**Kick-off memo: 12 kg floor-standing robot arm**

We need a six-axis industrial robot arm for builders of machining and grinding cells. They bolt it to their own floor plates, fit their own grippers and sell the whole cell, so their fitters must be able to service it inside a finished cell. Plan for 600 arms a year.

**Work**
- Payload 12 kg, its centre of mass up to 100 mm ahead of the tool face and 80 mm off its axis.
- Reach 1,555 mm from the base axis to the wrist centre.
- Base swing at least ±145°. The forearm must swing at least 180° about the upper arm, to work both low in front and overhead.
- At least 130°/s on the first three axes and 200°/s on the wrist axes.
- Repeatability ±0.1 mm.

**What it meets**
- Floor plates with four M16 anchors on a 350 mm square. The fixed base stays within 550 × 460 mm, mating plugs excluded.
- Tool face to ISO 9409-1-50-4-M6.
- Our existing cabinet: 220 V servo drives for 3,000 rpm motors and 24 V brakes. Its two cables end in size 16B hoods.

**Conditions**
- Coolant mist and grinding dust.
- Mass up to 225 kg, for the customers' 250 kg cranes.
- ISO 10218-1. Mechanical stops on the first three axes must hold a runaway at full speed, reach and payload.
- The base joint's lubricant is changed without lifting the arm, and the main harness is renewed whole on site.

**Cost**
Works cost €5,500 without the cabinet.

**Means**
We mill, turn, grind, cut and fold sheet, weld, paint and assemble. Our suppliers cover sand, die and investment casting, forging, extrusion, plastics and rubber moulding, gear cutting, printed parts and bought drives.

The designer's answer:

### What the shoulder has to hold

The worst static case is the arm stretched level, with the wrist tilted so that the load's centre lies √(236² + 80²) = 249 mm straight beyond the wrist centre. With estimated masses for upper arm, elbow, forearm, wrist and load:

- J2: (28×0.27 + 23×0.64 + 12×1.10 + 5×1.42 + 12×1.62) kg m × 9.81 ≈ 608 N m.
- J3: (23×0.02 + 12×0.47 + 5×0.78 + 12×0.99) kg m × 9.81 ≈ 215 N m.
- J5: 118 N × √(0.236² + 0.08²) m, plus about 3 N m for the wrist, ≈ 32 N m. J4 sees the same with the wrist bent square.
- J6: 118 N × 0.08 m = 9.4 N m.

A runaway is a separate case. I estimate 45 kN on the J1 stop, 100 kN on J2's and 35 kN on J3's.

### Where the motors go

| Choice | Taken | Alternative | Why it loses |
|---|---|---|---|
| J1–J3 gearing | cycloidal reducers | planetary gearheads | 3 arcmin of play is 1.4 mm at 1,555 mm |
| J3 motor | at the elbow | at the shoulder, with a parallelogram | saves 7.8×0.63×9.81 = 48 N m at J2, but its dead points keep travel under 180° |
| J5, J6 motors | in the fork | at the elbow, with concentric shafts | saves (1.5×0.61 + 1.2×0.545)×9.81 = 15 N m at J3, but fills the cable way and adds gears and cost |
| Upper arm | closed box | open channel | see below |
| Elbow casting | aluminium | iron | about 8 kg becomes 21; 13×0.63×9.81 = 80 N m more takes J2 past its rating |

The links make up the reach: 188 + 630 + √(725² + 135²) = 1,555 mm. The upper arm stands on one side of the middle plane and the J2 and J3 motors on the other, in the open, where a fitter can reach them. The J1 motor stands on its own axis, in the turret.

### Torque, axis by axis

| Axis | Drive | °/s | Need, N m | Rated / peak, N m |
|---|---|---|---|---|
| J1 | 2 kW, cycloidal 121:1 | 148 | acceleration | 650 / 1,950 |
| J2 | same | 148 | 608 | 650 / 1,950 |
| J3 | 1 kW, cycloidal 121:1 | 148 | 215 | 245 / 612 |
| J4 | 400 W, belt 40/24, strain wave 30:1 | 360 | 32 | 47 / 100 |
| J5 | 400 W, belt 1:1, strain wave 80:1 | 225 | 32 | 44 / 96 |
| J6 | 200 W, belt 1:1, mitre gears, strain wave 50:1 | 360 | 9.4 | 21 / 44 |

The 2 kW motor gives 6.4 N m × 121 × 0.85 ≈ 658 N m. At full stretch J1 turns about 95 kg m². Its peak torque gives 20 rad/s² before the rotor's own inertia, so full speed takes at least 0.13 s.

Cost decides two things here. J1 and J2 use the same type of motor and reducer, and the reducers' own bearings carry the links, so there is no slewing ring. When J2 brakes the upright arm at its peak torque, about 85 kg m² with the rotor slows at 23 rad/s². The floor then sees at most 1.95 kN m + 62 kg m × 23 rad/s² × 0.51 m ≈ 2.7 kN m, or 3.9 kN per anchor, and 5.5 kN on one anchor when the arm swings over a corner. A runaway on J2 tips it with at least 100 kN × 0.092 m = 9.2 kN m; the anchors and the J1 reducer's bearing have still to be worked out for that.

### An upper arm that sits off-centre

The arm's middle is 153 mm from the load's plane. About 52 kg beyond it twists it with 52×9.81×0.153 = 78 N m. As a closed box with 7 and 8 mm walls, its torsion constant is 4×4,795²/48 ≈ 1.9×10⁶ mm⁴. An open channel of the same walls has about 3×10⁴. Two covered windows let the core out.

The J3 stop also calls for ductile iron. About 34 kN presses on 9.9 × 11.5 mm of flat pocket wall, which is 300 MPa: too much for cast aluminium, and 94 % of the iron's yield on an estimated load.

### A wrist driven through its own pivots

The J5 reducer sits in the near ear and locates the wrist. The far ear has a ball bearing whose outer ring slides against a wave washer, so the two do not fight. The J6 belt drives a cross shaft on the J5 axis, and mitre gears turn the drive into the nose. Moving J5 therefore turns J6 by a fiftieth of its angle, which the controller takes out. Both gear shafts are the same piece.

### Stops for a runaway

On J1 a dog cast on the turret meets a lug cast on the base at ±156°. The lug's nominal bending stress at the root is 45 kN × 31 mm / (29×39²/6 mm³) ≈ 190 MPa, before the notch at its R8 root.

The dog hangs from the disc's edge, so the blow also twists its neck. At 80 mm wide and about 19 mm thick, the neck sees 45 kN × 23 mm / (0.28×80×19² mm³) + 1.5×45 kN / (80×19 mm²) ≈ 172 MPa of shear; the iron yields at 320/√3 ≈ 185 MPa. A dog 36 mm wide would see about 390 MPa.

J2 and J3 have steel blocks sunk in pockets, because screw friction alone would slip: three M12 hold about 3×70×0.15 = 32 kN. The J2 pocket is 20 mm deep, with 32 mm of iron behind its floor. Its wall sees 92 kN on 18.9 × 19.5 mm, or 250 MPa. At 14 mm deep it would see 360 MPa, above the iron's 320 MPa tensile yield.

### Materials and processes at 600 a year

| Pieces | Material | Process |
|---|---|---|
| Base, turret, J1 hub, upper arm | ductile iron | sand cast, machined |
| Elbow housing and cover, forearm tube, fork, wrist body | aluminium A356 | sand cast, machined |
| J4 ring, nose ring, guide tube | aluminium 6061-T6 | turned |
| Tool flange, trunnion, J6 bearing housing, drive tube, spacers | steel C45 | turned |
| Bevel shafts | 42CrMo4 | turned, keyseats milled |
| J2 and J3 stops | steel C45 | milled |
| Pulleys | aluminium 7075-T6 | turned, teeth milled |
| Connector box, strips, strap, arm covers, pulley caps | steel DC01 | laser; folded where needed; box corners welded |
| Box frame, hose bracket, motor plates | steel S235 | laser; bracket folded |
| Port plate, loop shelf | acetal | laser |
| Zero plates | stainless 304 | laser |
| Wrist covers | ABS | injection moulded |
| Cover gaskets; box gasket | NBR; foam | die-cut |
| Backup board | FR4 | etched |

Sand patterns suit the cost aim better than dies at this volume. They ask for about 1.1° of draft and 3 mm of stock on machined faces. Both arm pilots are cut in one set-up, which keeps J2 and J3 parallel. The two wrist covers are alike, so one mould makes 1,200 a year.

Motors, reducers, mitre gears, belts, bearings, seals, buffers and connectors are bought; the rim seal is moulded for us.

### Cables that turn with the joints

Six cables enter through the two 16B connectors at the back. They run in a 32 mm spring hose that rolls round the drum on R150, between the floor and an acetal shelf. I estimate its tightest bend at R96; the 14 mm power trunk is made for five diameters, 70 mm. The trunks cross J2 in a second hose, cross J3 in a free bow and end in one plug at the elbow. Four leads go on through the hollow J4 drive.

### Building it and keeping it running

1. Fit the hub and J1 reducer under the turret, lower the J1 motor in from above and fit the J2 drive.
2. Clamp the finished loom, lower the turret on the pedestal and drive nine M12 screws from below.
3. Add the upper arm, elbow, forearm tube and fork.
4. Set the wrist body between the ears and fit the J5 reducer, then both bench-built gear cartridges, the J6 reducer and the tool flange.
5. Add wrist motors, belts, loom ends, connector box and covers.

J1 grease enters by a tube beside the motor and leaves by another through the drum wall. The connector box draws back 170 mm with its wiring on, which gives access to the encoder cells and lower clamps. Split clamps and open ways let the loom come out whole.

### Check against the brief

| Target | Verdict |
|---|---|
| 12 kg at the stated offset | not shown: J2 is at 94 % of its rating on estimated masses; they and the torque over a work cycle must be worked out from the model |
| Reach 1,555 mm | met |
| Base ±145°; forearm 180° | met: ±153°; 215° |
| 130 and 200°/s | met: 148 and at least 225°/s |
| ±0.1 mm | to be tested; even 1 arcmin is 0.45 mm, so points are approached from one side |
| Anchors; base 550 × 460 mm | met: 350 mm square; 497 × 410 mm over the connector levers |
| Tool face, 220 V, 16B | met: four M6 on 50 mm, spigot 63 mm, bore 31.5 mm; 220 V, 3,000 rpm motors with 24 V brakes; two 16B housings |
| 225 kg | met on estimate: about 200 kg, to be weighed |
| Mist and dust | to be tested; the arm covers, elbow cover, wrist covers and connector box have gaskets; the turret rim has a rubber lip seal, since oiled felt alone would let mist through; it is moulded to suit the 3 mm between drum and turret, and at an estimated 0.1 N/mm it costs J1 1,115×0.1×0.5 N × 0.18 m ≈ 10 N m of friction; the EPDM grommets, which oil swells, must become NBR, and the open motors need an IP class in their order |
| ISO 10218-1, runaway | not shown: the J2 stop pocket is at 78 % of yield, but the J1 dog's neck and the J3 pocket must be strengthened, and the anchors and the J1 reducer's bearing worked out, before the test; the standard's other clauses are still to be gone through |
| Grease and harness on site | grease: met; harness: its ways are open, but changing it whole is to be tested; the J1 reducer's screws are driven from below, so changing it means lifting the arm, which the buyers must be asked about |
| 600 a year | not shown: machine hours per arm must be set against the shop's |
| €5,500 | not costed: quotes and shop hours must be added up; served by one drive type for J1 and J2, no slewing ring, plain motors on belts, sand patterns and one cover mould |

The weak spots are J2's thin torque margin and the J1 dog's neck, which a runaway loads to 93 % of yield; the notch at its R4 root takes the surface past that, so the neck must be thickened. The dog's width uses up 7° of J1's 15° of spare travel. The rolling hose needs a life test. So does the power trunk's free bow at J3, where I estimate R60, under the 70 mm that the cable is made for. That bow must be lengthened to bend at R70 or more at every J3 angle, and the room it sweeps checked. One J1 motor screw sits under the shoulder and takes a 300 mm key.

Still missing from the model that follows, and needed before release: the power trunk's longer bow, a thicker neck on the J1 dog, a deeper pocket for the J3 stop, NBR grommets and the motors' IP class.

design.py (build123d, millimetres) builds the pieces and their assembly, and ends with product, the parts list, where each made piece names the folder of its shop programs. Its other words: bodies: what moves as one, the first standing still; joins: how the copies of a body hold; joints: a tree, each at 0 in the pose drawn; couples: gears, screws, belts and cables; cables: drawn only; order: each copy with the way it comes from, and how far; show: about six seconds of the product at work; stands: false if it is held, hung or bolted down; mounted: what a wall, door or bench holds; carries: the load of its use; yearly: how many are made in a year; spec: the ratings, loads, sizes and flows of such a product; drives: what moves each axis; tools: tool points with their payload; tolerances: datums, sizes and fits that matter, by piece. Part 1 of 5:

FILE: design.py
"""Six-axis floor robot, 12 kg payload, 1,555 mm reach.

The arm reaches toward -x. The three large motors stand in the open and drive
cycloidal reducers; three small ones, under covers, drive strain-wave units by belts.
"""
import math
from collections import namedtuple
from dataclasses import dataclass
from functools import cache

from build123d import *


# ---------------------------------------------------------------- axes and pose
SHOULDER_OUT, SHOULDER_UP = 188, 510    # J1 to J2, floor to J2
ARM_LENGTH = 630                        # J2 to J3
ELBOW_UP = 135                          # J3 to J4
FOREARM_LENGTH = 725                    # J3 to J5, along J4
FLANGE_OUT = 136                        # J5 to the tool face
LEAN = 30                               # upper arm, back from upright
J1_RANGE, J2_RANGE, OVERRUN = (-153, 153), (-135, 45), 3    # their buffers stand that far beyond the ranges
J1_MOTOR_Z, J2_MOTOR_Y, J3_MOTOR_Y = 248, 9, 12   # the faces that the large motors stand on

# ---------------------------------------------------------------- foundry and fits
DRAFT = 1.1
SLOPE = math.tan(math.radians(DRAFT))
STOCK = 3                               # on faces that are machined
LEAD_IN, PLAY, GRIP = 0.5, 0.04, 0.07   # chamfer on seats; a spigot under its bore; a pressed one over it
HUB_PLAY, RING_PLAY = 0.14, 0.1         # the large spigots under their bores
TIGHT = 0.02                            # a seat under its bearing or dowel; a dowel slips in a hole that much over
DOWEL_PLAY = 0.1                        # over a dowel that only clocks a part which its pilot centres
TENON_PLAY, MORTISE_R = 0.1, 5          # a stop block's tenon under its pocket; the pocket's corners

# ---------------------------------------------------------------- base
PLATE, PLATE_T, PLATE_R = 410, 20, 20
RELIEF_W, RELIEF_H = 90, 5              # between the four feet
ANCHOR, ANCHOR_D = 175, 18              # for M16 anchors
JACK_X, PIN_Y = 150, 142                # jacking holes and floor dowels beside the anchors
DRUM_R, DRUM_H, DRUM_WALL, MOUTH_R = 186, 268, 10, 173
RIB_W, RIB_X = 70, 189                  # down the front of the drum
PAD_X, PAD_W, PAD_H = 190, 216, 238     # carries the connector box
PAD_PLAY, PAD_SIDE = 0.3, (154, 28)     # its face and sides are machined, the sides that far inside the box and from this x and z on
EARTH_PAD, EARTH_R, EARTH_ANGLES = (26, 28, 3), 199, (135, 225)     # width, height up the drum, height of the seat
PEDESTAL_R, PEDESTAL_WALL, PEDESTAL_T = 78, 13, 22
BASE_FLOOR, DRAIN_PCD = 16, 256
WINDOW_W, WINDOW_Z = 150, (36, 175)                     # service window behind the box
EARTH_AT = (170, -86)                                   # z, y of the earth screw behind the box
STOP_X, STOP_Z, STOP_ROOT = 224, 239, 8                 # the J1 stop is cast on: its tip, its underside and the radius at its root
STOP_WEB = (246, 40, 90)                                # braces it under the buffers: top, half widths at the tip and on the pad
STOP_BOSS, STOP_RIB = (192, 34), (140, 195, 38)         # round it: radius and half angle; inside: radius, underside and half angle
MARK_RIB, J1_MARK_Z, J1_MARK_Y = (30, 189), (262, 276.5), 190.5         # J1 zero plates, on the far side
RIM_SEAL = (348, 362, 3)                              # lip seal that fills the gap between the drum and the turret
SUMP, OUTLET_ANGLE, OUTLET_Z, GREASE_TUBES = (50, 14), 40, 137, {"inlet": 210, "outlet": 106}   # J1's grease way

# ---------------------------------------------------------------- J1 harness loop
# Six cables lie in a spring hose that rolls round the drum between two clamps; a shelf carries its upper run.
# It rises 210 from the floor to the shelf; with the drum's own curve it bends at R96, 3 diameters of the hose and 6.5 of the power trunk.
# All six are drag-chain cables with TPE jackets, made for 5 diameters.
HOSE_D, LOOP_R = 32, 150
LOOP_BEND = [(130, 0, 0), (163.5, 36, 47), (174, 105, 90)]              # its lower half: angle round J1, rise and slope
LOOP_ENDS, LOOP_BOSS = (20, 30), (22, 30, 27)           # angles of the clamps on base and hub; the boss on the floor
LOOP_CLAMP, LOOP_TAIL, LOOP_SCREWS = (24, 37), (5, 11, 40), (118, 14)   # length, diameter; top, underside, reach; radius, pitch
# Where each cable lies in the base's clamp: toward J1, and up. The bend turns them upside down.
LOOP_WAYS = {"power": (-7.5, 0), "signal": (10, 0), "J1 power": (-1, 10), "J2 power": (-1, -10), "J1 encoder": (7.5, 8.5), "J2 encoder": (7.5, -8.5)}
# Before that clamp each makes a service loop, so that the box draws back 170 with its wiring on: radius, top of the loop, height at the insert
SERVICE_ANGLE, SERVICE_LOOPS = -48, {"power": (161, 124, 112), "J1 power": (147, 98, 88), "J2 power": (136, 92, 66),
                                     "signal": (103, 116, 112), "J1 encoder": (115, 90, 88), "J2 encoder": (125, 76, 66)}
SHELF_R, SHELF_SPAN, SHELF_Z, SHELF_T = (128, 170), (-100, 45), 221, 5
SHELF_SCREW_R, SHELF_ANGLES, SHELF_BOSS = 156, (-90, -30, 30), (24, 16)

# ---------------------------------------------------------------- J2 harness loop
# Both trunks and the earth lead lie in a second hose, from a bracket on the turret to two clamps on the arm's outer face.
# It swings in one plane, 12 clear of the arm, at R110 or more, and is 25 longer than its longest span.
ARM_HOSE_D, HOSE_OUT = 30, 27                           # its middle over a clamp's foot
HOSE_CLAMP, HOSE_CLAMP_PITCH, ARM_CLAMPS = (32, 56, 47), 44, (375, 510)
HOSE_WAYS = {"power": (0, 5.5), "signal": (0, -7.5), "earth": (-7, -3)}      # across, and out from the arm
HOSE_BOW = [(-16, 17, 127), (-43, 187, 75)]             # x, z and heading on the arm, as it stands
HOSE_SOCKET = 9                                         # how far a hose goes into its clamp
BRACKET_AT, BRACKET_T, BRACKET_W = (170, 8), 5, 40      # from J2, along and beside the stop block
BRACKET_FOOT, BRACKET_SCREWS = 30, (20, 20)             # from the web's front: the foot's end and its screws; their pitch

# ---------------------------------------------------------------- connector box
BOX_X, BOX_Z, BOX_T, BOX_EAR = 245, (24, 236), 2, 156
BOX_SCREW_X, BOX_SCREW_Z = 168, (52, 137, 222)
BOX_STRIP, BOX_SEAM = 22, 0.2           # the strips under the screws; the gap that the corner welds close
BOX_GASKET_W, BOX_GASKET_T, BOX_GASKET_GAP = 12, 6, 4     # foam frame on the pad: free and squeezed
FRAME_T = 3                             # the frame in the box that presses it
SOCKET_AT, SOCKET_SCREWS, SOCKET_CUT = (86, -52), (103, 32), (82, 35)   # z, y: size 16B bulkhead housing
SIGNAL_AT = (86, 12)                    # the encoders' connector beside it
BOARD_AT, BOARD, BOARD_SCREWS, STANDOFF = (190, 50), (44, 64), (34, 54), 8
BOARD_T, BOARD_PLUGS = 1.6, {"J1": (-14, -12), "J2": (-14, 12), "J3": (14, 0)}   # cell 1, cell 2, encoders
CELL_AT, CELL_D, CELL_L = (176, -48), 26.2, 50          # two ER26500 cells
STRAP_PITCH, STRAP_W, STRAP_T = 78, 20, 1.5
FOAM_L, FOAM_T, FOAM_GAP = 48, 3, 2                     # between strap and cells: free and squeezed

# ---------------------------------------------------------------- turret
DISC_R, DISC_Z, DISC_T, TAIL_X = 192, 271, 15, 202
DOG_X, DOG_W, DOG_T, DOG_Z, DOG_SCREWS = 196, 80, 16, (249, 288), (18, 278.5)   # the stop dog is cast on
DOG_BLEND = 8                                               # from its sides into the rim
DOG_SWELL = (62, 34, 8)                                     # the disc thickens over its neck: radii at foot and crown, and height
DOG_ROOT, RIM_BAND = 4, 20                                  # the radius behind it, under the disc, and the band that is cut with that radius
SHELL_R, SHELL_WALL, SHELL_BLEND = 112, 11, 40
BOSS_R, BOSS_Y, RECESS_D = 103, (-4, 102), 184
WALL_FRONT = [(-210, 388), (-178, 332), (-158, 280)]        # x, z: the hollow curve under the boss
SHELL_RIM = [(-62, 503), (-24, 447), (116, 308)]            # x, z: the slope that cuts the shell
TURRET_WINDOW = [(-157, 378, 7), (-106, 386, 5), (-106, 268, 8)]
WALL_ROOM, WALL_ROOM_Y = [(-196, 398, 6), (-150, 298, 10), (-70, 298), (-70, 440), (-125, 398, 30)], (8, 90)
MARK_LUG, MARK_LUG_Y = (50, 40, 119), (72, 100)             # foot, top, height over J2
PORT_X, PORT, PORT_SCREWS, PORT_Z, PORT_T = 151, (52, 100), (40, 88), 284, 5
# The port passes the loom's ends one after the other: motor plugs of 36, the trunks' plug of 48 x 32, inserts of 33 x 24
PORT_WAY, PORT_LEDGE, PORT_GROMMET_T = (40, 76, 12), 2, 6   # the grommet stands on a ledge round it
EYE_HOLES = [(-68, -127), (28, -133)]                       # for M10 lifting eyes
FAR_EYE_HOLES = [(-85, 140), (28, 133)]                     # the four surround the centre of mass
RING_R, RING_Z, HUB_T, HUB_PILOT, HUB_BORE, HUB_PCD = 130, 255, 12, 180, 170, 236   # hub joint
TURRET_EARTH = (-140, 310)                                  # x, z
# The J2 stop block on the far side of the wall: its angle back from upright, and half the angle between its buffers' faces
J2_STOP_ANGLE, J2_STOP_HALF, J2_STOP_NOSE, J2_STOP_T = 155, 23, 81, 26
J2_STOP_R, J2_STOP_FOOT, J2_STOP_PITCH = 125, (30, 96, 20), 34      # its foot is sunk in a pocket, under three screws

# ---------------------------------------------------------------- upper arm
ARM_Y, ARM_PARTING = (132, 174), 136.5
ARM_R, ARM_HALF = (83, 66), (77, 68)    # end radii and half widths, at J2 and at J3
ARM_HUB_D, ARM_HUB_Y = (158, 114), (106, 122)
ARM_POCKET_D, ARM_SEAT_Y, ARM_GREASE_D = (134, 104), (135, 144), 36
ARM_WALL, ARM_WEB, ARM_CHANNEL = 8, 7, (80, 566)            # a closed box from hub to hub
ARM_EARTH = -44                                             # the earth screw beside the upper hose clamp
ARM_WINDOWS, ARM_WINDOW = (185, 455), (70, 44)              # core prints
ARM_COVER, ARM_COVER_SCREWS, ARM_COVER_T = (98, 68), (84, 50), 2
SECTOR_R, SECTOR_Y = 102, 107                               # on the hub; its ends meet the J2 stop block
BLOCK_R, BLOCK_ANGLE, BLOCK_HALF, BLOCK_Y = (79, 103), -113, 15, (105, 129)     # J3 stop block
BLOCK_TENON = (21, 42, 12)                                  # sunk in a pocket
ARM_MARKS, ARM_MARK_Y = ((0, 116), (10, ARM_LENGTH - 114)), (124, 112)      # x, z and y of the zero plates

# ---------------------------------------------------------------- elbow, about the J3 axis
BARREL_R, BARREL_X, BARREL_WALL = 79, (-172, 76), 7
BARREL_FLAT = 68                        # clears the J3 motor
BOX_TOP, BOX_HALF, BOX_FRONT, BOX_BLEND = 122, 51, -134, 10
LOAD_PADS, LOAD_PAD, LOAD_PITCH = (-116, 34), (24, 76, 5), 54
LOAD_THREAD = 8                         # the pads' holes stay blind over the sealed motor room
LUG_R, LUG_Y, LUG_NOSE, LUG_BLEND, CASE_END = 75, (14, 78), -142, 6, 120
ELBOW_WINDOW, WINDOW_DEPTH = [(-124, 56, 7), (-73, 56, 5), (-77, -16, 6)], 46
LUG_WAY, GROMMET_T = (-94, 42, 32), 10   # x, y and width of the cable way from the window up
CATCH_R, CATCH_SPAN = 100, (47, 145)    # the sector that meets the J3 stop block
ZERO_EAR_R, ZERO_EAR_SPAN, ZERO_EAR_Y = 98, (-96, -58), (90, 101)       # on the J3 case, with the zero plate and the gauge's screw
ZERO_EAR_MARK, GAUGE_SCREW = 89, (88, -66)
VENT_AT, VENT_Y, VENT_WALL = (-112, 42), -68, 14
LID_T, LID_BULGE, LID_WALL = 10, 28, 5
LID_SCREWS = [(z, hand * y) for z, y in ((117, 30), (52, 62), (-4, 73), (-53, 51)) for hand in (1, -1)]
BULKHEAD_X, BULKHEAD_T, CABLE_WINDOW = 30, 12, ((-14, 52), 30)
J4_CENTRES = 79                         # belt of 320
PLUG_AT, PLUG_Y, PLUG_CUT, PLUG_SCREWS = (-70, ELBOW_UP + 4), 82, (50, 34), (62, 26)   # harness plug block
PLUG_WALL = 13                          # behind its screws

# ---------------------------------------------------------------- forearm
RING_X, RING_NOSE_R, RING_SPIGOT = (-202, -173), 70, (96, 4)
TUBE_X, TUBE_R, TUBE_WALL = (-444, -202), (46, 53), 6
# The ring screws' heads stand proud: the front flange is in the way of a counterbore
TUBE_FLANGE_R, TUBE_FLANGE_T, TUBE_PCD, TUBE_SCREWS = (59, 68), (12, 9), (106, 124), 12
NECK_PILOT, NECK_BORE = (72, 4), 62
NECK_SCREWS, NECK_T, NECK_SEAT_D = (36, 74), 14, 94         # inside the fork, driven through plugged holes in its throat
GUIDE_D, GUIDE_WALL, GUIDE_END = 30, 2, 66                  # cable guide tube
DRIVE_D, DRIVE_BORE, DRIVE_SOCKET, DRIVE_PCD = (53, 48, 45), 34, 20, 39.5   # J4 drive tube
FORK_R, FORK_HALF, FORK_BODY, FORK_CORNER = 58, 76, 232, 12     # about the J5 axis
FORK_GAP, FORK_THROAT = 46, ((62, 24), (102, 58))
FORK_WALL, BELT_FLOOR, BELT_ROOM = 6, 58, (47, 215)
WRIST_MOTOR_X = (115, 180)              # J5, J6: belts of 350 and 480
LEAD_NOTCH, LEAD_AT = (20, 33), (5.5, 37.5)     # the small motors' leads and their way through the plate
SOCKET_BLOCK, SOCKET_FOOT, FORK_SOCKETS = (20, 26, 16), (12, 20), (190, 19)     # where those leads plug in
J5_MARK_X, J5_MARK_Y = (61, 55.5), (-52, -38)   # zero plates on the near ear and the wrist body
COVER_LIP, COVER_H, COVER_INSET, COVER_WALL = 7, 22, 18, 2.5
COVER_SCREW_R, COVER_SCREW_X, COVER_SEAT = 52, (55, 110, 166, 222), 4

# ---------------------------------------------------------------- wrist, from the wrist centre
WRIST_R, WRIST_HALF, WRIST_WALL = 54, 44, 10
NOSE_R, NOSE_STEP, NOSE_END, NOSE_LIP = (43, 48), 74, 95, (103, 50)
NOSE_RING_R, NOSE_RING_SEAT, TOOL_R, TOOL_T = 37, (84, 86), 38, 15
TOOL_PCD, TOOL_BORE, TOOL_SPIGOT, SPIGOT_H = 50, 31.5, 63, 6    # ISO 9409-1-50-4-M6
J6_MARK = (4, 0.8)                      # the groove in lip, nose ring and flange takes a gauge key at zero
CARTRIDGE_D, CARTRIDGE_NOSE, TRUNNION_PCD = 42, 30, 51
BEVEL_MODULE, BEVEL_TEETH, BEVEL_BACK, BEVEL_BORE, BEVEL_SCREW = 1.5, 20, 28, 10, 23
BEVEL_BEARINGS, FAR_BEARING_Y = (31, 54), 50
BEVEL_SHIM, BEVEL_SEAL, GEAR_KEY = (10, 16, 0.5), (18, 26, 4), (10, 3, 3)
CARTRIDGE_GROOVES, WRIST_PLUG_ANGLES = (36, 60), (15, 270)  # O-rings on trunnion and J6 housing; grease in and out
EAR_SPRING, EAR_WAVES = (69, 77, 1.5), (4, 0.5, 0.3)    # wave washer: bore, diameter, room; waves, strip, how far it is drawn into the bearing
J6_SEAT = 70

# ---------------------------------------------------------------- drives
Motor = namedtuple("Motor", "frame flange pilot pcd screw shaft reach key")
LARGE = Motor(frame=130, flange=12, pilot=110, pcd=145, screw=8, shaft=22, reach=58, key=6)
SMALL = Motor(frame=60, flange=7, pilot=50, pcd=70, screw=5, shaft=14, reach=30, key=5)
LARGE_LENGTH, SMALL_LENGTH = {"2 kW": 255, "1 kW": 197}, {"400 W": 114, "200 W": 97}
CAP_D, CAP_L, POWER_SOCKET, SIGNAL_SOCKET = 84, 48, (100, 116), (24, 80)    # from the motor's end, from its axis

# A reducer along its axis: seat is where its case bears, face is its output.
# Outlines are those of the size class; bolt patterns and ratios are as ordered from the supplier
Reducer = namedtuple("Reducer", "d pilot seat back flange front face out_d case_pcd case_screw case_count out_pcd out_screw out_count dowel")
RV80 = Reducer(189, 160, 58, 30, 20, 38, 102, 140, 175, 8, 16, 100, 12, 9, (10, 50))        # from the motor's face
RV25 = Reducer(133, 110, 78, 26, 16, 31, 114, 94, 123, 5, 16, 66, 8, 9, (6, 33))
WAVE32 = Reducer(142, 116, 152, 14, 16, 26, 190, 110, 132, 5, 12, 76, 5, 12, (5, 48))       # forward from J3
WAVE20 = Reducer(93, 72, 58, 14, 9, 22, 30, 56, 82, 5, 8, 32, 5, 6, (4, 22))                # from the wrist centre
WAVE17 = Reducer(79, 48, 78, 5, 8, 33, 117, 38, 71, 4, 6, 23, 4, 8, (4, 15))
GEAR_HUB, GEAR_END, SEAL, MOTOR_WALL = 35, 92, (50, 7), 18
J4_SHAFT_END, J5_SHAFT = -116, (10, 74)
CORD, GROOVE = 2, (2.7, 1.6)            # O-rings
GREASE_R = 71                           # the grease ports beside the J1 and J2 motors
GASKET_T, GASKET_GAP = 1, 0.8           # under the covers: free and squeezed

BELT_PITCH, BELT_W, BELT_T, BELT_LINE, TOOTH = 5, 9, 1.7, 0.57, (3, 2.1)    # HTD 5M
PULLEY_GROOVE = (1.6, 2.2, 6, 0.5)      # HTD 5M: root radius, depth, flank angle, tip radius
PULLEY_TEETH, HOLLOW_TEETH = 24, 40
PULLEY_Z = (3, 17.5, 19, 30.5)          # hub, rim, teeth and end, from the motor's face
PULLEY_NOSE, PULLEY_HUB, PULLEY_RIM, CAP_T = 18, 24, 44, 2
MOTOR_PLATE, MOTOR_PLATE_T, PLATE_SCREWS, PLATE_TRAVEL = (62, 88), 5, (38, 76), 4
BEARINGS = {"6902": (15, 28, 7), "6809": (45, 58, 7), "6812": (60, 78, 10)}

# ---------------------------------------------------------------- fittings
MARK, MARK_PITCH = (22, 10, 1.5), 12    # zero plates
BUFFER, STOP_BUFFER = (16, 6, 5), (20, 20, 6)       # diameter, height, stud: on J3, and on J1 and J2
TRUNKS = {"power": 14, "signal": 10}
HARNESS = {"J1 power": 9, "J1 encoder": 7, "J2 power": 9, "J2 encoder": 7, "earth": 4, **TRUNKS}


# ================================================================ features
def polar(radius, angle):
    return radius * math.cos(math.radians(angle)), radius * math.sin(math.radians(angle))


def ring(pcd, count, first=0):
    return [polar(pcd / 2, first + 360 * k / count) for k in range(count)]


def grid(w, h, x=0, y=0):
    return [(x + i * w / 2, y + j * h / 2) for i, j in ((1, 1), (-1, 1), (-1, -1), (1, -1))]


def oblong(w, h, r, x=0, y=0):
    return [(*corner, r) for corner in grid(w, h, x, y)]


def facing(way, origin=(0, 0, 0)):
    """A plane that looks along an axis. Its x is X, or Z on a plane that looks along X."""
    normal = Vector(*[(way[1] == axis) * (1 if way[0] == "+" else -1) for axis in "XYZ"])
    return Plane(origin, (0, 0, 1) if way[1] == "X" else (1, 0, 0), normal)


def side(y, x=0, z=0):
    """A side view at y: its coordinates are x and z, and it looks along -Y."""
    return facing("-Y", (x, y, z))


def back(plane, offset=0):
    """The plane, moved along its normal and looking the other way."""
    return Plane(plane.offset(offset).origin, plane.x_dir, -plane.z_dir)


def shifted(plane, x, y=0):
    return Plane(plane.from_local_coords((x, y, 0)), plane.x_dir, plane.z_dir)


def corners(points):
    """For each corner (x, y, size): where it begins, its middle if it is round, and where it ends.
    A positive size is a radius, a negative one a chamfer."""
    for before, (x, y, *size), after in zip(points[-1:] + points[:-1], points, points[1:] + points[:1]):
        at, size = Vector(x, y), size[0] if size else 0
        a, b = (Vector(*before[:2]) - at).normalized(), (Vector(*after[:2]) - at).normalized()
        half = math.radians(a.get_angle(b)) / 2
        leg = size / math.tan(half) if size > 0 else -size
        middle = at + (a + b).normalized() * (size / math.sin(half) - size) if size > 0 else None
        yield at + a * leg, middle, at + b * leg


def outline(points, plane=Plane.XY):
    """A face through the points, with their corners rounded or chamfered."""
    if sum(p[0] * q[1] - q[0] * p[1] for p, q in zip(points, points[1:] + points[:1])) < 0:
        points = points[::-1]
    turns, edges = list(corners(points)), []
    for (start, middle, end), (following, _, _) in zip(turns, turns[1:] + turns[:1]):
        if middle is not None:
            edges.append(Edge.make_three_point_arc(start, middle, end))
        elif (end - start).length > 1e-6:
            edges.append(Edge.make_line(start, end))
        if (following - end).length > 1e-6:
            edges.append(Edge.make_line(end, following))
    return plane * Face(Wire(edges))


def disc(d, plane=Plane.XY):
    return plane * Face(Wire.make_circle(d / 2))


def prism(points, plane, height, draft=0, mode=Mode.ADD):
    """Extrudes an outline from the plane, either way; draft narrows it as it goes."""
    if height < 0:
        points, plane = [(x, -y, *size) for x, y, *size in points], back(plane)
    return extrude(outline(points, plane), abs(height), plane.z_dir, taper=draft, mode=mode)


def drafted(points, parting, above, below, draft=DRAFT, mode=Mode.ADD):
    """An outline that is drawn both ways from the parting."""
    halves = [prism(points, parting, height, draft, Mode.PRIVATE) for height in (above, -below)]
    return add(halves[0] + halves[1], mode=mode)


def turned(profile, plane=Plane.XY, mode=Mode.ADD):
    """Revolves (radius, height) points about the plane's normal."""
    section = outline(profile, Plane(plane.origin, plane.x_dir, -plane.y_dir))
    return revolve(section, Axis(plane.origin, plane.z_dir), mode=mode)


def rod(d, start, end, plane=Plane.XY, draft=0, edge=0, mode=Mode.ADD):
    """A round body from start to end along the plane's normal; edge rounds its end."""
    tip = d / 2 - abs(end - start) * math.tan(math.radians(draft))
    return turned([(0, start), (d / 2, start), (tip, end, edge), (0, end)], plane, mode)


def sleeve(bore, d, start, end, lead=0):
    return [(bore / 2, start, -lead), (d / 2, start, -lead), (d / 2, end, -lead), (bore / 2, end, -lead)]


def radial(plane, radius, angle, height=0):
    """A plane on a cylinder about the plane's normal; it looks outward and its x runs along the axis."""
    out = plane.from_local_coords((*polar(1, angle), 0)) - plane.origin
    return Plane(plane.offset(height).origin + out * radius, plane.z_dir, out)


def edges_where(part, test):
    """The edges that pass the test at both ends and in the middle."""
    return [e for e in part.edges() if all(test(e @ t) for t in (0, 0.5, 1))]


PITCH = {3: 0.5, 4: 0.7, 5: 0.8, 6: 1, 8: 1.25, 10: 1.5, 12: 1.75}
TAP_DRILL = {3: 2.5, 4: 3.3, 5: 4.2, 6: 5, 8: 6.8, 10: 8.5, 12: 10.2}
CLEAR = {3: 3.4, 4: 4.5, 5: 5.5, 6: 6.6, 8: 9, 10: 11, 12: 13.5}
HEAD = {3: 5.5, 4: 7, 5: 8.5, 6: 10, 8: 13, 10: 16, 12: 18}
SUNK_HEAD = 2.24    # of a countersunk screw, in diameters
POINT = 0.3     # height of a drill's point, in diameters


@dataclass
class Holes:
    """Holes into a face. kind: drill, tap, ream or sink (flat-bottomed); over: metal above the face; cone: a countersink's diameter."""
    name: str
    face: Plane
    spots: list
    kind: str
    d: float
    depth: float
    through: bool = False
    over: float = 0
    cone: float = 0

    @property
    def drill(self):
        return {"tap": TAP_DRILL.get(self.d), "ream": round(self.d) - 0.2}.get(self.kind, self.d)

    @property
    def drilled(self):
        """How deep the drill's full diameter goes."""
        beyond = {"tap": 2 * PITCH.get(self.d, 0), "ream": 1}.get(self.kind, 0)
        return self.depth + (0 if self.through else beyond)

    def shapes(self):
        r, core = self.d / 2, self.drill / 2
        mouth = [(self.cone / 2, 0), (r, r - self.cone / 2)] if self.cone else [(r, self.over)]
        profile = [(0, self.over), *mouth, (r, -self.depth)]
        if self.drilled > self.depth:
            profile += [(r, -self.drilled) if self.kind == "ream" else (core, -self.depth), (core, -self.drilled)]
        point = 0 if self.through or self.kind == "sink" else POINT * self.drill
        hole = turned(profile + [(0, -self.drilled - point)], mode=Mode.PRIVATE)
        return [hole.moved(place) for place in self.places()]

    def places(self, lift=0):
        return [shifted(self.face, *spot).offset(lift).location for spot in self.spots]


@dataclass
class Bore:
    """A round seat or face. core: the diameter that is already open; lead: the chamfer at its mouth;
    island: the diameter that is left standing in its middle; root: the radius in the corners of its floor."""
    name: str
    face: Plane
    d: float
    depth: float
    core: float = 0
    over: float = 0
    lead: float = 0
    island: float = 0
    root: float = 0

    def shapes(self):
        r, inner = self.d / 2, self.island / 2
        mouth = [(inner, 0), (r + self.lead, 0), (r, -self.lead)] if self.lead else [(inner, self.over), (r, self.over)]
        return [turned(mouth + [(r, -self.depth, self.root), (inner, -self.depth, self.root)], self.face, Mode.PRIVATE)]


@dataclass
class Pocket:
    """An oblong cut with corners r. With r = 0 it runs out on all sides: a plain facing cut. lead: the chamfer at its mouth."""
    name: str
    face: Plane
    w: float
    h: float
    r: float = 0
    depth: float = 0
    over: float = 0
    lead: float = 0

    def shapes(self):
        shapes = [prism(oblong(self.w, self.h, self.r), self.face.offset(-self.depth), self.depth + self.over, mode=Mode.PRIVATE)]
        if self.lead:
            mouth = oblong(self.w + 2 * self.lead, self.h + 2 * self.lead, self.r + self.lead)
            shapes.append(prism(mouth, self.face, -2 * self.lead, 45, Mode.PRIVATE))
        return shapes


def machine(cuts):
    add([shape for cut in cuts for shape in cut.shapes()], mode=Mode.SUBTRACT)


def cut_through(face, spots, d, depth):
    machine([Holes("", face, spots, "drill", d, depth, True)])


def tapped(name, face, spots, m, depth, through=False, over=0):
    return Holes(name, face, spots, "tap", m, depth, through, over)


def clearance(name, face, spots, m, depth):
    return Holes(name, face, spots, "drill", CLEAR[m], depth, True)


def seat(name, face, d, depth, core=0):
    return Bore(name, face, d, depth, core, lead=LEAD_IN)


def mortise(face, radius, size):
    """The pocket that takes a stop block's tenon, a radius out along the face's x."""
    return Pocket("pocket for the stop block", shifted(face, radius), *size[:2], MORTISE_R, size[2], lead=LEAD_IN)


def tenon(radius, size):
    return oblong(size[0] - TENON_PLAY, size[1] - TENON_PLAY, MORTISE_R + 0.5, radius)


def tangent_angle(centre, radius, point, hand):
    """The angle at which a line from the point touches the circle."""
    dx, dy = point[0] - centre[0], point[1] - centre[1]
    return math.degrees(math.atan2(dy, dx) + hand * math.acos(radius / math.hypot(dx, dy))) % 360


def round_end(x, y, radius, start, end):
    """Corner points that lead an outline along a circle, from one angle to another."""
    count = math.ceil(abs(end - start) / 90)
    step = (end - start) / count
    reach = radius / math.cos(math.radians(step / 2))
    return [(x + u, y + v, radius) for u, v in (polar(reach, start + step * (k + 0.5)) for k in range(count))]


def sector(radii, span, corner=0):
    """A part of a ring; corner rounds its two outer corners."""
    (inner, outer), (start, end) = radii, span
    lap = 1.2 * corner / outer
    first, last = ((*polar(outer / math.cos(lap), angle), corner) for angle in span)
    return [polar(inner, start), first, *round_end(0, 0, outer, start + math.degrees(lap), end - math.degrees(lap)), last, polar(inner, end),
            *round_end(0, 0, inner, end, start)]


# ================================================================ where the drives sit
SHOULDER = (-SHOULDER_OUT, SHOULDER_UP)
J1_MOUNT = facing("-Z", (0, 0, J1_MOTOR_Z))                                  # x points to the motor's sockets
J2_MOUNT = Plane((-SHOULDER_OUT, J2_MOTOR_Y, SHOULDER_UP), (0, 0, -1), (0, 1, 0))
J3_MOUNT = Plane((0, J3_MOTOR_Y, 0), (0, 0, -1), (0, 1, 0))
J4_AXIS = facing("+X", (0, 0, ELBOW_UP))                                     # x is up, y is -Y
NEAR, FAR, NOSE = facing("-Y"), facing("+Y"), facing("-Z")                   # from the wrist centre
# small motors: x runs along the belt, the sockets look along y
J4_MOUNT = shifted(J4_AXIS, J4_CENTRES).offset(BULKHEAD_X)
J5_MOUNT = shifted(NEAR, WRIST_MOTOR_X[0]).offset(BELT_FLOOR)
J6_MOUNT = shifted(FAR, WRIST_MOTOR_X[1]).offset(BELT_FLOOR)


def motor_spots(motor):
    return ring(motor.pcd, 4, 45)


def case_spots(unit):
    return ring(unit.case_pcd, unit.case_count, 180 / unit.case_count)


def out_spots(unit):
    return ring(unit.out_pcd, unit.out_count, 180 / unit.out_count)


def dowel_spot(unit):
    return [(unit.dowel[1], 0)]


def short_of(radius, angle, gap):
    """The point that lies a gap before a radial face, square to it."""
    return Vector(radius, -gap).rotate(Axis.Z, angle).to_tuple()[:2]


def buffer_seats(radius, angle, gap, height):
    """The two ends of a stop block. Each is square to the radial face that meets it, at plus or minus the angle."""
    (x, y), (u, v) = short_of(radius, angle, gap), polar(1, angle + 90)
    return [Plane((x, hand * y, height), (0, 0, 1), (u, hand * v, 0)) for hand in (1, -1)]


def buffer_holes(faces, size):
    return [tapped("buffer", face, [(0, 0)], size[2], size[2] + 1) for face in faces]


def drawn(plane, run, toward):
    """The plane of a drafted face, a run from where the draft begins."""
    return Plane(plane.origin + toward * run - plane.z_dir * run * SLOPE, plane.x_dir, plane.z_dir + toward * SLOPE)


def earth_hole(face, through=False):
    return tapped("earth screw", face, [(0, 0)], 5, 12 if through else 11, through)


def socket_holes(face, depth, through=False):
    return tapped("motor socket", face, [(hand * SOCKET_FOOT[0] / 2, SOCKET_FOOT[1]) for hand in (1, -1)], 3, depth, through)


def dowel_hole(face, unit):
    return Holes("dowel", face, dowel_spot(unit), "ream", unit.dowel[0] - TIGHT, unit.dowel[0] + 0.5)


def motor_seat(mount, thread=10):
    """Pilot, seal seat and screw holes for a large motor; the holes end short of the grease."""
    return [seat("motor pilot", back(mount), LARGE.pilot, 7),
            seat("seal seat", back(mount, 7), SEAL[0], SEAL[1] + 1),
            Bore("way for the input gear", back(mount, 8 + SEAL[1]), GEAR_HUB + 5, MOTOR_WALL - 6 - SEAL[1]),
            tapped("motor screws", back(mount), motor_spots(LARGE), LARGE.screw, thread)]


def grease_holes(mount, *angles):
    return tapped("grease plugs", back(mount), [polar(GREASE_R, a) for a in angles], 8, MOTOR_WALL + 4, True)


def case_seat(mount, unit, skirt):
    """Counterbore, pilot and screw holes for the case of a cycloidal reducer."""
    face = mount.offset(unit.seat)
    return [Bore("room for the case", mount.offset(skirt), unit.d + 1, skirt - unit.seat, unit.pilot - 10),
            seat("case pilot", face, unit.pilot, unit.back + 2, unit.pilot - 10),
            tapped("case screws", face, case_spots(unit), unit.case_screw, 2 * unit.case_screw + 1)]


def mark_holes(face, depth=5.5):
    return tapped("zero plate", face, [(-MARK_PITCH / 2, 0), (MARK_PITCH / 2, 0)], 3, depth)


def clamp_holes(face, depth):
    return tapped("hose clamp", face, [(0, -HOSE_CLAMP_PITCH / 2), (0, HOSE_CLAMP_PITCH / 2)], 5, depth, True)


def loop_holes(face, angle, depth, through=False):
    return tapped("loop clamp", face, [short_of(LOOP_SCREWS[0], angle, hand * LOOP_SCREWS[1] / 2) for hand in (1, -1)], 5, depth, through)


def plate_holes(mount, depth, through=True):
    return tapped("motor plate", mount, grid(*PLATE_SCREWS), 4, depth, through)


def motor_window(mount, start, end):
    """The opening that a small motor passes with its sockets."""
    prism(oblong(SMALL.frame + 2 * PLATE_TRAVEL, SMALL.frame + 4, 4), mount.offset(start), end - start)
    prism(oblong(25, 30, 4, 0, SMALL.frame / 2), mount.offset(start), end - start)


# ================================================================ base
PEDESTAL = back(J1_MOUNT, RV80.face)
PEDESTAL_Z = J1_MOTOR_Z - RV80.face
REAR = facing("+X", (PAD_X, 0, 0))      # x is up, y is -Y
BASE_MARK = drawn(facing("+Y", (0, MARK_RIB[1], PLATE_T - 1)), J1_MARK_Z[0] - PLATE_T + 1, Vector(0, 0, 1))
SHELF_SPOTS = [polar(SHELF_SCREW_R, angle) for angle in SHELF_ANGLES]
PAD_HALF = PAD_W / 2 - PAD_PLAY
# A runaway at full speed and reach ends with about 45 kN on the J1 stop, 100 kN on J2's and 35 kN on J3's. The buffers are then renewed.
STOP_ANGLE, STOP_GAP = 180 - J1_RANGE[1] - OVERRUN, DOG_W / 2 + STOP_BUFFER[1]
STOP_BUFFERS = buffer_holes(buffer_seats(DOG_X + 9, STOP_ANGLE, STOP_GAP, DRUM_H - STOP_BUFFER[0] / 2), STOP_BUFFER)


def j1_stop_outline():
    """A lug between the two buffers, on a boss that runs out into the drum."""
    (radius, span), rise = STOP_BOSS, math.tan(math.radians(STOP_ANGLE))
    x, y = short_of(math.sqrt(radius ** 2 - STOP_GAP ** 2), STOP_ANGLE, STOP_GAP)      # the root stays inside the dog's path
    half = [(STOP_X, y + (STOP_X - x) * rise, 1), (x, y, STOP_ROOT), (*polar(radius + 1, span / 2), 80), polar(MOUTH_R + 4, span)]
    return half + [(x, -y, *r) for x, y, *r in half[::-1]]


@cache
def base_casting():
    top, floor = DRUM_H + STOCK, Plane.XY.offset(PLATE_T - 1)
    width, height, rise = EARTH_PAD
    with BuildPart() as base:
        rod(2 * DRUM_R, PLATE_T - 1, top, draft=DRAFT)
        drafted(oblong(PLATE, PLATE, PLATE_R), Plane.XY.offset(RELIEF_H), PLATE_T - RELIEF_H, RELIEF_H + STOCK, 1.5)
        fillet(edges_where(base, lambda p: abs(p.Z - PLATE_T) < 0.01 and max(abs(p.X), abs(p.Y)) > PLATE / 2 - 8), 2)
        fillet(edges_where(base, lambda p: abs(p.Z - PLATE_T) < 0.01 and math.hypot(p.X, p.Y) < RIB_X + 2), 4)
        prism([(-RIB_X + 24, 5 - RIB_W), (-RIB_X + 24, RIB_W - 5), (-RIB_X, RIB_W / 4, 20), (-RIB_X, -RIB_W / 4, 20)],
              floor, top - PLATE_T + 1, DRAFT)
        for half, start in ((PAD_HALF - STOCK / 2, PLATE_T - 1), (PAD_HALF + STOCK, PAD_SIDE[1])):
            prism(oblong(PAD_X / 3, 2 * half, 3, PAD_X * 5 / 6 + STOCK), Plane.XY.offset(start), PAD_H - start)
        prism(j1_stop_outline(), Plane.XY.offset(PAD_H), top - PAD_H)
        web = [(STOP_X, STOP_WEB[1], 10), (DRUM_R, STOP_WEB[2], 10), (PAD_SIDE[0], STOP_WEB[2])]
        prism(web + [(x, -y, *r) for x, y, *r in web[::-1]], Plane.XY.offset(PAD_H), STOP_WEB[0] - PAD_H)
        prism(oblong(60, PAD_W, 0, PAD_X + 30), Plane.XY.offset(PAD_H), STOP_Z - PAD_H, mode=Mode.SUBTRACT)
        prism(oblong(MARK_RIB[0] + 10, 20, 2, 0, MARK_RIB[1] - 10), floor, top - PLATE_T + 1, DRAFT)
        for angle in EARTH_ANGLES:
            pad = Plane(floor.origin, (*polar(1, angle), 0), (0, 0, 1))
            prism(oblong(12, width, 2, DRUM_R - 2), pad, height + 1, 2)
            prism(oblong(36, width - 4, 9, EARTH_R - 7), pad, rise + 1, 5)
        for w, h in ((RELIEF_W, PLATE + 20), (PLATE + 20, RELIEF_W)):
            prism(oblong(w + 6, h, 0), Plane.XY.offset(-STOCK - 1), RELIEF_H + STOCK + 1, 25, Mode.SUBTRACT)
    return base.part


@cache
def base_room():
    """The ring in which the harness loops, and its window to the connector box."""
    top, wall, crown = DRUM_H + 2 * STOCK, DRUM_R - DRUM_WALL, PEDESTAL_Z + 5 + STOCK
    with BuildPart() as room:
        turned([(PEDESTAL_R + 3, BASE_FLOOR, 10), (wall, BASE_FLOOR, 10), (MOUTH_R, top), (0, top), (0, crown), (PEDESTAL_R, crown)])
        prism(oblong(WINDOW_Z[1] - WINDOW_Z[0], WINDOW_W, 12, sum(WINDOW_Z) / 2), REAR.offset(6), -50)
        # the boss of the hose's clamp; the rib behind the J1 stop and one boss, which carry the shelf
        clamp, ledge = (Plane((0, 0, z), (*polar(1, angle), 0), (0, 0, 1)) for z, angle in ((LOOP_BOSS[2], LOOP_ENDS[0]), (SHELF_Z + STOCK, SHELF_ANGLES[0])))
        prism(oblong(*LOOP_BOSS[:2], 5, LOOP_SCREWS[0]), clamp, BASE_FLOOR - LOOP_BOSS[2], mode=Mode.SUBTRACT)
        prism(oblong(50, SHELF_BOSS[0], 8, STOP_RIB[0] + 25), ledge, -SHELF_BOSS[1] - STOCK, mode=Mode.SUBTRACT)
        prism(sector((STOP_RIB[0], DRUM_R), (-STOP_RIB[2], STOP_RIB[2])), Plane.XY.offset(STOP_RIB[1]), SHELF_Z + STOCK - STOP_RIB[1], mode=Mode.SUBTRACT)
    return room.part


@cache
def pedestal_room():
    with BuildPart() as room:
        rod(2 * (PEDESTAL_R + 3 - PEDESTAL_WALL), -2 * STOCK, PEDESTAL_Z - PEDESTAL_T - 2, draft=1.3, edge=3)
    return room.part


UNDERSIDE = facing("-Z")
BASE_DRAINS = Holes("drains", Plane.XY.offset(BASE_FLOOR), ring(DRAIN_PCD, 4), "drill", 9, BASE_FLOOR - RELIEF_H, True)
CARRIER_SEATS = Holes("carrier screw seats", back(PEDESTAL, -PEDESTAL_T), out_spots(RV80), "sink", 20, 0, over=STOCK)
FEET = [Pocket("foot", facing("-Z", (0, hand * (PLATE + RELIEF_W) / 4, 0)), PLATE, (PLATE - RELIEF_W) / 2 + 10, over=STOCK + 1) for hand in (1, -1)]
BASE_BELOW = [
    *FEET, CARRIER_SEATS,
    Holes("anchors", UNDERSIDE, grid(2 * ANCHOR, 2 * ANCHOR), "drill", ANCHOR_D, PLATE_T, True),
    tapped("jacking holes", UNDERSIDE, grid(2 * JACK_X, 2 * ANCHOR), 10, PLATE_T, True),
    Holes("floor dowels", UNDERSIDE, [(-ANCHOR, -PIN_Y), (ANCHOR, PIN_Y)], "ream", 12, PLATE_T, True)]
BASE_ABOVE = [
    Bore("rim", Plane.XY.offset(DRUM_H), 2 * PAD_X + 14, 0, 2 * (DRUM_R - DRUM_WALL) - 14, STOCK + 1),
    Pocket("top of the stop", facing("+Z", (STOP_X - 13, 0, DRUM_H)), 42, 2 * STOP_GAP, 10, over=STOCK + 1),
    Bore("pedestal", PEDESTAL.offset(5), 2 * PEDESTAL_R + 6, 0, over=STOCK + 1),
    seat("carrier pilot", PEDESTAL.offset(5), RV80.out_d, 5),
    Bore("grease sump", PEDESTAL, *SUMP),
    Bore("seat of the shelf", Plane.XY.offset(SHELF_Z), 2 * SHELF_R[1] + 3, 0, 2 * STOP_RIB[0] - 6, STOCK + 1),
    clearance("carrier screws", PEDESTAL, out_spots(RV80), RV80.out_screw, PEDESTAL_T),
    dowel_hole(PEDESTAL, RV80)]
PAD_SPAN = (PLATE_T + 1, PAD_H + 0.5)
BASE_REAR = [Pocket("face of the pad", shifted(REAR, sum(PAD_SPAN) / 2), PAD_SPAN[1] - PAD_SPAN[0], PAD_W + 24, 7, over=STOCK + 1),
             *(Pocket("side of the pad", shifted(REAR, (PAD_SPAN[0] + PAD_H + 8) / 2, hand * (PAD_HALF + 7.5)), PAD_H + 8 - PAD_SPAN[0], 15, 7, PAD_X - PAD_SIDE[0])
               for hand in (1, -1))]
BOX_SCREWS = [tapped("box screws", facing(way, (BOX_SCREW_X, hand * PAD_HALF, 0)), [(0, -hand * z) for z in BOX_SCREW_Z], 5, 10)
              for way, hand in (("-Y", -1), ("+Y", 1))]
EARTH_BOLTS = tapped("earth bolts", Plane.XY.offset(PLATE_T + EARTH_PAD[2]), [polar(EARTH_R, a) for a in EARTH_ANGLES], 8, 14)
BASE_CLAMP_HOLES = loop_holes(Plane.XY.offset(LOOP_BOSS[2]), LOOP_ENDS[0], 11)
EARTH_SCREW = earth_hole(shifted(REAR, EARTH_AT[0], -EARTH_AT[1]))
SHELF_HOLES = tapped("shelf", Plane.XY.offset(SHELF_Z), SHELF_SPOTS, 5, 9)
# Grease goes in over the J1 reducer, passes through it, and leaves by the sump and a tube through the drum's far side
OUTLET = radial(Plane.XY, PEDESTAL_R + 1, OUTLET_ANGLE, OUTLET_Z)
OUTLET_HOLES = [Holes("way for the grease tube", OUTLET.offset(DRUM_R - PEDESTAL_R - 1), [(0, 0)], "drill", 8.5, DRUM_WALL + 4, True),
                Holes("grease way", OUTLET, [(0, 0)], "drill", TAP_DRILL[8], PEDESTAL_R + 3 - SUMP[0] / 2, True),
                tapped("grease tube", OUTLET, [(0, 0)], 8, 12)]
BASE_JIG = [*BOX_SCREWS, EARTH_BOLTS, EARTH_SCREW, *STOP_BUFFERS, BASE_CLAMP_HOLES, SHELF_HOLES, *OUTLET_HOLES, mark_holes(BASE_MARK)]


def make_base():
    with BuildPart() as base:
        add(base_casting())
        add([base_room(), pedestal_room()], mode=Mode.SUBTRACT)
        machine([BASE_DRAINS, *BASE_BELOW, *BASE_ABOVE, *BASE_REAR, *BASE_JIG])
    return base.part


# ================================================================ turret
def shoulder_outline():
    """The wall that carries the J2 boss, seen from the side."""
    (knee, waist, foot), slope = WALL_FRONT, SHELL_RIM[0]
    boss = round_end(*SHOULDER, BOSS_R, tangent_angle(SHOULDER, BOSS_R, slope, 1), tangent_angle(SHOULDER, BOSS_R, knee, -1))
    return [slope, *boss, (*knee, 110), (*waist, 150), foot, (slope[0] + 14, foot[1]), (slope[0] + 14, SHELL_RIM[1][1] + 20)]


def dog_roots(part):
    return edges_where(part, lambda p: p.X < 0 and abs(abs(p.Y) - DOG_W / 2) < 0.01 and abs(math.hypot(p.X, p.Y) - DISC_R) < 0.01)


def dog_swell():
    """The disc thickens from the wall's foot out over the stop dog's neck."""
    foot, crown, height = DOG_SWELL
    with BuildPart() as swell:
        rod(2 * DISC_R, DISC_Z, DISC_Z + 2 * DISC_T)
        prism(oblong(2 * DOG_T, DOG_W, 0, 2 - DOG_X), Plane.XY.offset(DISC_Z), 2 * DISC_T)
        fillet(dog_roots(swell), DOG_BLEND)
        turned([(0, -3), (foot, -3), (crown, height, 30), (0, height + 2 * crown * SLOPE)], facing("+Z", (WALL_FRONT[2][0], 0, DISC_Z + DISC_T)), Mode.INTERSECT)
    return swell.part


@cache
def turret_casting():
    top, low, reach = DISC_Z + DISC_T, DISC_Z - STOCK - 4, DISC_R + 30
    foot, crown, height = MARK_LUG
    with BuildPart() as turret:
        # the disc with its tail, the stop dog that hangs from its front, and the ring under it
        rod(2 * DISC_R, low - 5, top + 5)
        drafted(oblong(40, 60, 0, TAIL_X - 20, DISC_Z), side(0), DOG_W / 2, DOG_W / 2)
        drafted(oblong(2 * reach, top - low, 0, 0, (top + low) / 2), side(0), reach, reach, mode=Mode.INTERSECT)
        drafted([(-DOG_X - DOG_T, DOG_Z[0], 2), (STOCK + 4 - DOG_X, DOG_Z[0]), (14 - DOG_X, low), (14 - DOG_X, DOG_Z[1], 2),
                 (-DOG_X - DOG_T, DOG_Z[1], 2)], side(0), DOG_W / 2, DOG_W / 2)
        fillet(dog_roots(turret), DOG_BLEND)
        under = rod(2 * (RING_R + STOCK), RING_Z - 10, DISC_Z, mode=Mode.PRIVATE)
        add(under & drafted(oblong(2 * reach, 60, 0, 0, RING_Z - 2 * STOCK + 30), side(0), reach, reach, mode=Mode.PRIVATE))
        # the shell round the J1 motor
        rod(2 * SHELL_R, DISC_Z, SHELL_RIM[0][1] + 4)
        # the shoulder wall with the J2 boss, blended into the shell
        wall = drafted(shoulder_outline(), side(0), -BOSS_Y[0], BOSS_Y[1] + STOCK, mode=Mode.PRIVATE)
        add(wall.fillet(3, [e for e in edges_where(wall, lambda p: abs(p.Y - BOSS_Y[0]) < 0.01)
                            if e.center().Z > WALL_FRONT[2][1] + 1 and e.center().X < SHELL_RIM[0][0] - 1]))
        fillet(edges_where(turret, lambda p: abs(p.Y - BOSS_Y[0]) < 0.01 and abs(math.hypot(p.X, p.Y) - SHELL_R) < 0.01), SHELL_BLEND)
        prism([(-foot / 2 - 3, BOSS_R - 12), (foot / 2 + 3, BOSS_R - 12), (crown / 2, height, 4), (-crown / 2, height, 4)],
              side(MARK_LUG_Y[0], *SHOULDER), MARK_LUG_Y[0] - MARK_LUG_Y[1])
        add(dog_swell())
        # the recesses for the J2 motor and the J2 reducer
        turned([(0, J2_MOTOR_Y - STOCK), (RECESS_D / 2, J2_MOTOR_Y - STOCK), (RECESS_D / 2 + 2.4, -SHELL_R), (0, -SHELL_R)],
               facing("+Y", (SHOULDER[0], 0, SHOULDER[1])), Mode.SUBTRACT)
        cup(J2_MOUNT, RV80, BOSS_Y[1] - J2_MOTOR_Y)
    return turret.part


def cup(mount, unit, skirt):
    """The cast hollow in which a cycloidal reducer's seat is machined."""
    r, step, mouth = unit.pilot / 2 - STOCK, unit.seat + STOCK, unit.d / 2 - STOCK
    turned([(0, MOTOR_WALL), (r - 1.5, MOTOR_WALL, 5), (r, step), (mouth - 1, step, 3), (mouth, skirt + 2 * STOCK), (0, skirt + 2 * STOCK)],
           mount, Mode.SUBTRACT)


J2_STOP_FACE = Plane((SHOULDER[0], BOSS_Y[1], SHOULDER[1]), Vector(0, 0, 1).rotate(Axis.Y, J2_STOP_ANGLE), (0, 1, 0))
J2_STOP_SPOTS = [(J2_STOP_R, k * J2_STOP_PITCH) for k in (-1, 0, 1)]
BRACKET_FACE = Plane(J2_STOP_FACE.from_local_coords((*BRACKET_AT, 0)), -J2_STOP_FACE.y_dir, J2_STOP_FACE.z_dir)      # x is across the hose, to the rear
BRACKET_WEB = HOSE_CLAMP[1] / 2 + BRACKET_T

BRACKET_SPOTS = [(BRACKET_WEB + BRACKET_SCREWS[0], hand * BRACKET_SCREWS[1] / 2) for hand in (1, -1)]


@cache
def turret_room():
    """Inside the shell and the wall, the cable window, and all that lies above the shell's sloping rim."""
    (x0, z0), waist, (x1, z1) = SHELL_RIM
    inner = SHELL_R - SHELL_WALL
    with BuildPart() as room:
        turned([(0, RING_Z - 15), (HUB_BORE / 2, RING_Z - 15), (HUB_BORE / 2, PORT_Z), (inner, PORT_Z + 6, 8), (inner, z0 + 20), (0, z0 + 20)])
        rod(2 * BOSS_R - 4, 0, BOSS_Y[1] + 10, facing("+Y", (SHOULDER[0], 0, SHOULDER[1])), mode=Mode.SUBTRACT)
        rod(RECESS_D + 16, 0, -SHELL_R, facing("+Y", (SHOULDER[0], 0, SHOULDER[1])), mode=Mode.SUBTRACT)
        prism([(x0 - 10, z0 + 16), (*waist, 200), (x1, z1), (x1, z0 + 16)], side(SHELL_R + 5), 2 * SHELL_R + 10)
        prism(WALL_ROOM, side(WALL_ROOM_Y[1]), WALL_ROOM_Y[1] - WALL_ROOM_Y[0])
        # the wall is solid round the stop block's pocket and behind the bracket's screws
        prism(oblong(J2_STOP_FOOT[0] + 26, J2_STOP_FOOT[1] + 30, 10, J2_STOP_R), J2_STOP_FACE, -J2_STOP_FOOT[2] - 32, mode=Mode.SUBTRACT)
        prism(oblong(22, BRACKET_W + 14, 8, BRACKET_SPOTS[0][0], -5), BRACKET_FACE, -22, mode=Mode.SUBTRACT)
        prism(TURRET_WINDOW, side(WALL_ROOM_Y[0] + 8), SHELL_R * 0.6)
    return room.part


def port_size(grow):
    return PORT_WAY[0] + 2 * grow, PORT_WAY[1] + 2 * grow, PORT_WAY[2] + grow


HUB_FACE, DISC_FACE = facing("-Z", (0, 0, RING_Z)), facing("-Z", (0, 0, DISC_Z))
HUB_SPOTS, HUB_DOWEL = ring(HUB_PCD, 12, 15), [(HUB_PCD / 2, 0)]
PORT_FACE = facing("+Z", (PORT_X, 0, PORT_Z))
DOG_FACE = facing("-X", (-DOG_X - DOG_T, 0, 0))
DISC_MARK = facing("+Y", (0, J1_MARK_Y, J1_MARK_Z[1]))
TURRET_EARTH_SCREW = earth_hole(facing("+Y", (TURRET_EARTH[0], BOSS_Y[1], TURRET_EARTH[1])), True)
BRACKET_HOLES = tapped("hose bracket", BRACKET_FACE, BRACKET_SPOTS, 6, 13)
TURRET_MARK = facing("+Z", (SHOULDER[0], sum(MARK_LUG_Y) / 2, SHOULDER_UP + MARK_LUG[2]))
TURRET_BELOW = [
    Bore("hub face", HUB_FACE, 2 * RING_R + 10, 0, HUB_BORE, 2 * STOCK + 1),
    Bore("disc", DISC_FACE, 2 * DOG_X - RIM_BAND, 0, over=DISC_Z - DOG_Z[0] + 1, island=2 * RING_R),
    Bore("rim and back of the dog", DISC_FACE, 2 * DOG_X, 0, over=DISC_Z - DOG_Z[0] + 1, island=2 * (DOG_X - RIM_BAND), root=DOG_ROOT),
    Pocket("tail", facing("-Z", (TAIL_X - 4, 0, DISC_Z)), 24, DOG_W + 20, 10, over=2 * STOCK + 2),
    seat("hub pilot", HUB_FACE, HUB_PILOT, 7, HUB_BORE),
    tapped("hub screws", HUB_FACE, HUB_SPOTS, 10, 18),
    Holes("dowel", HUB_FACE, HUB_DOWEL, "ream", 8 - TIGHT, 12)]
TURRET_ABOVE = [
    Pocket("seat of the cable port", PORT_FACE, PORT[0] + 2, PORT[1] + 2, 6, over=3),
    Pocket("seat of the grommet", PORT_FACE, *port_size(PORT_LEDGE), PORT_GROMMET_T),
    Pocket("cable way", PORT_FACE.offset(-PORT_GROMMET_T), *PORT_WAY, PORT_Z - DISC_Z - PORT_GROMMET_T + 1),
    tapped("cable port", PORT_FACE, grid(*PORT_SCREWS), 4, 7)]
J2_VENT = grease_holes(J2_MOUNT, 180)       # lets out what is pumped in through the arm's hub
TURRET_NEAR = [Bore("motor face", back(J2_MOUNT), RECESS_D - 6, 0, over=STOCK + 1), *motor_seat(J2_MOUNT), J2_VENT]
J2_STOP_SEAT = [mortise(J2_STOP_FACE, J2_STOP_R, J2_STOP_FOOT), tapped("stop block", J2_STOP_FACE.offset(-J2_STOP_FOOT[2]), J2_STOP_SPOTS, 12, 21)]
TURRET_FAR = [Pocket("boss and wall", facing("+Y", (-170, BOSS_Y[1], 460)), 252, 330, 10, over=STOCK + 1),
              *case_seat(J2_MOUNT, RV80, BOSS_Y[1] - J2_MOTOR_Y), *J2_STOP_SEAT, BRACKET_HOLES, TURRET_EARTH_SCREW,
              Pocket("seat of the zero plate", DISC_MARK, 60, 24, 10, over=3)]
DOG_HOLES = tapped("mastering fixture", DOG_FACE, [(DOG_SCREWS[1], hand * DOG_SCREWS[0] / 2) for hand in (1, -1)], 8, 10)
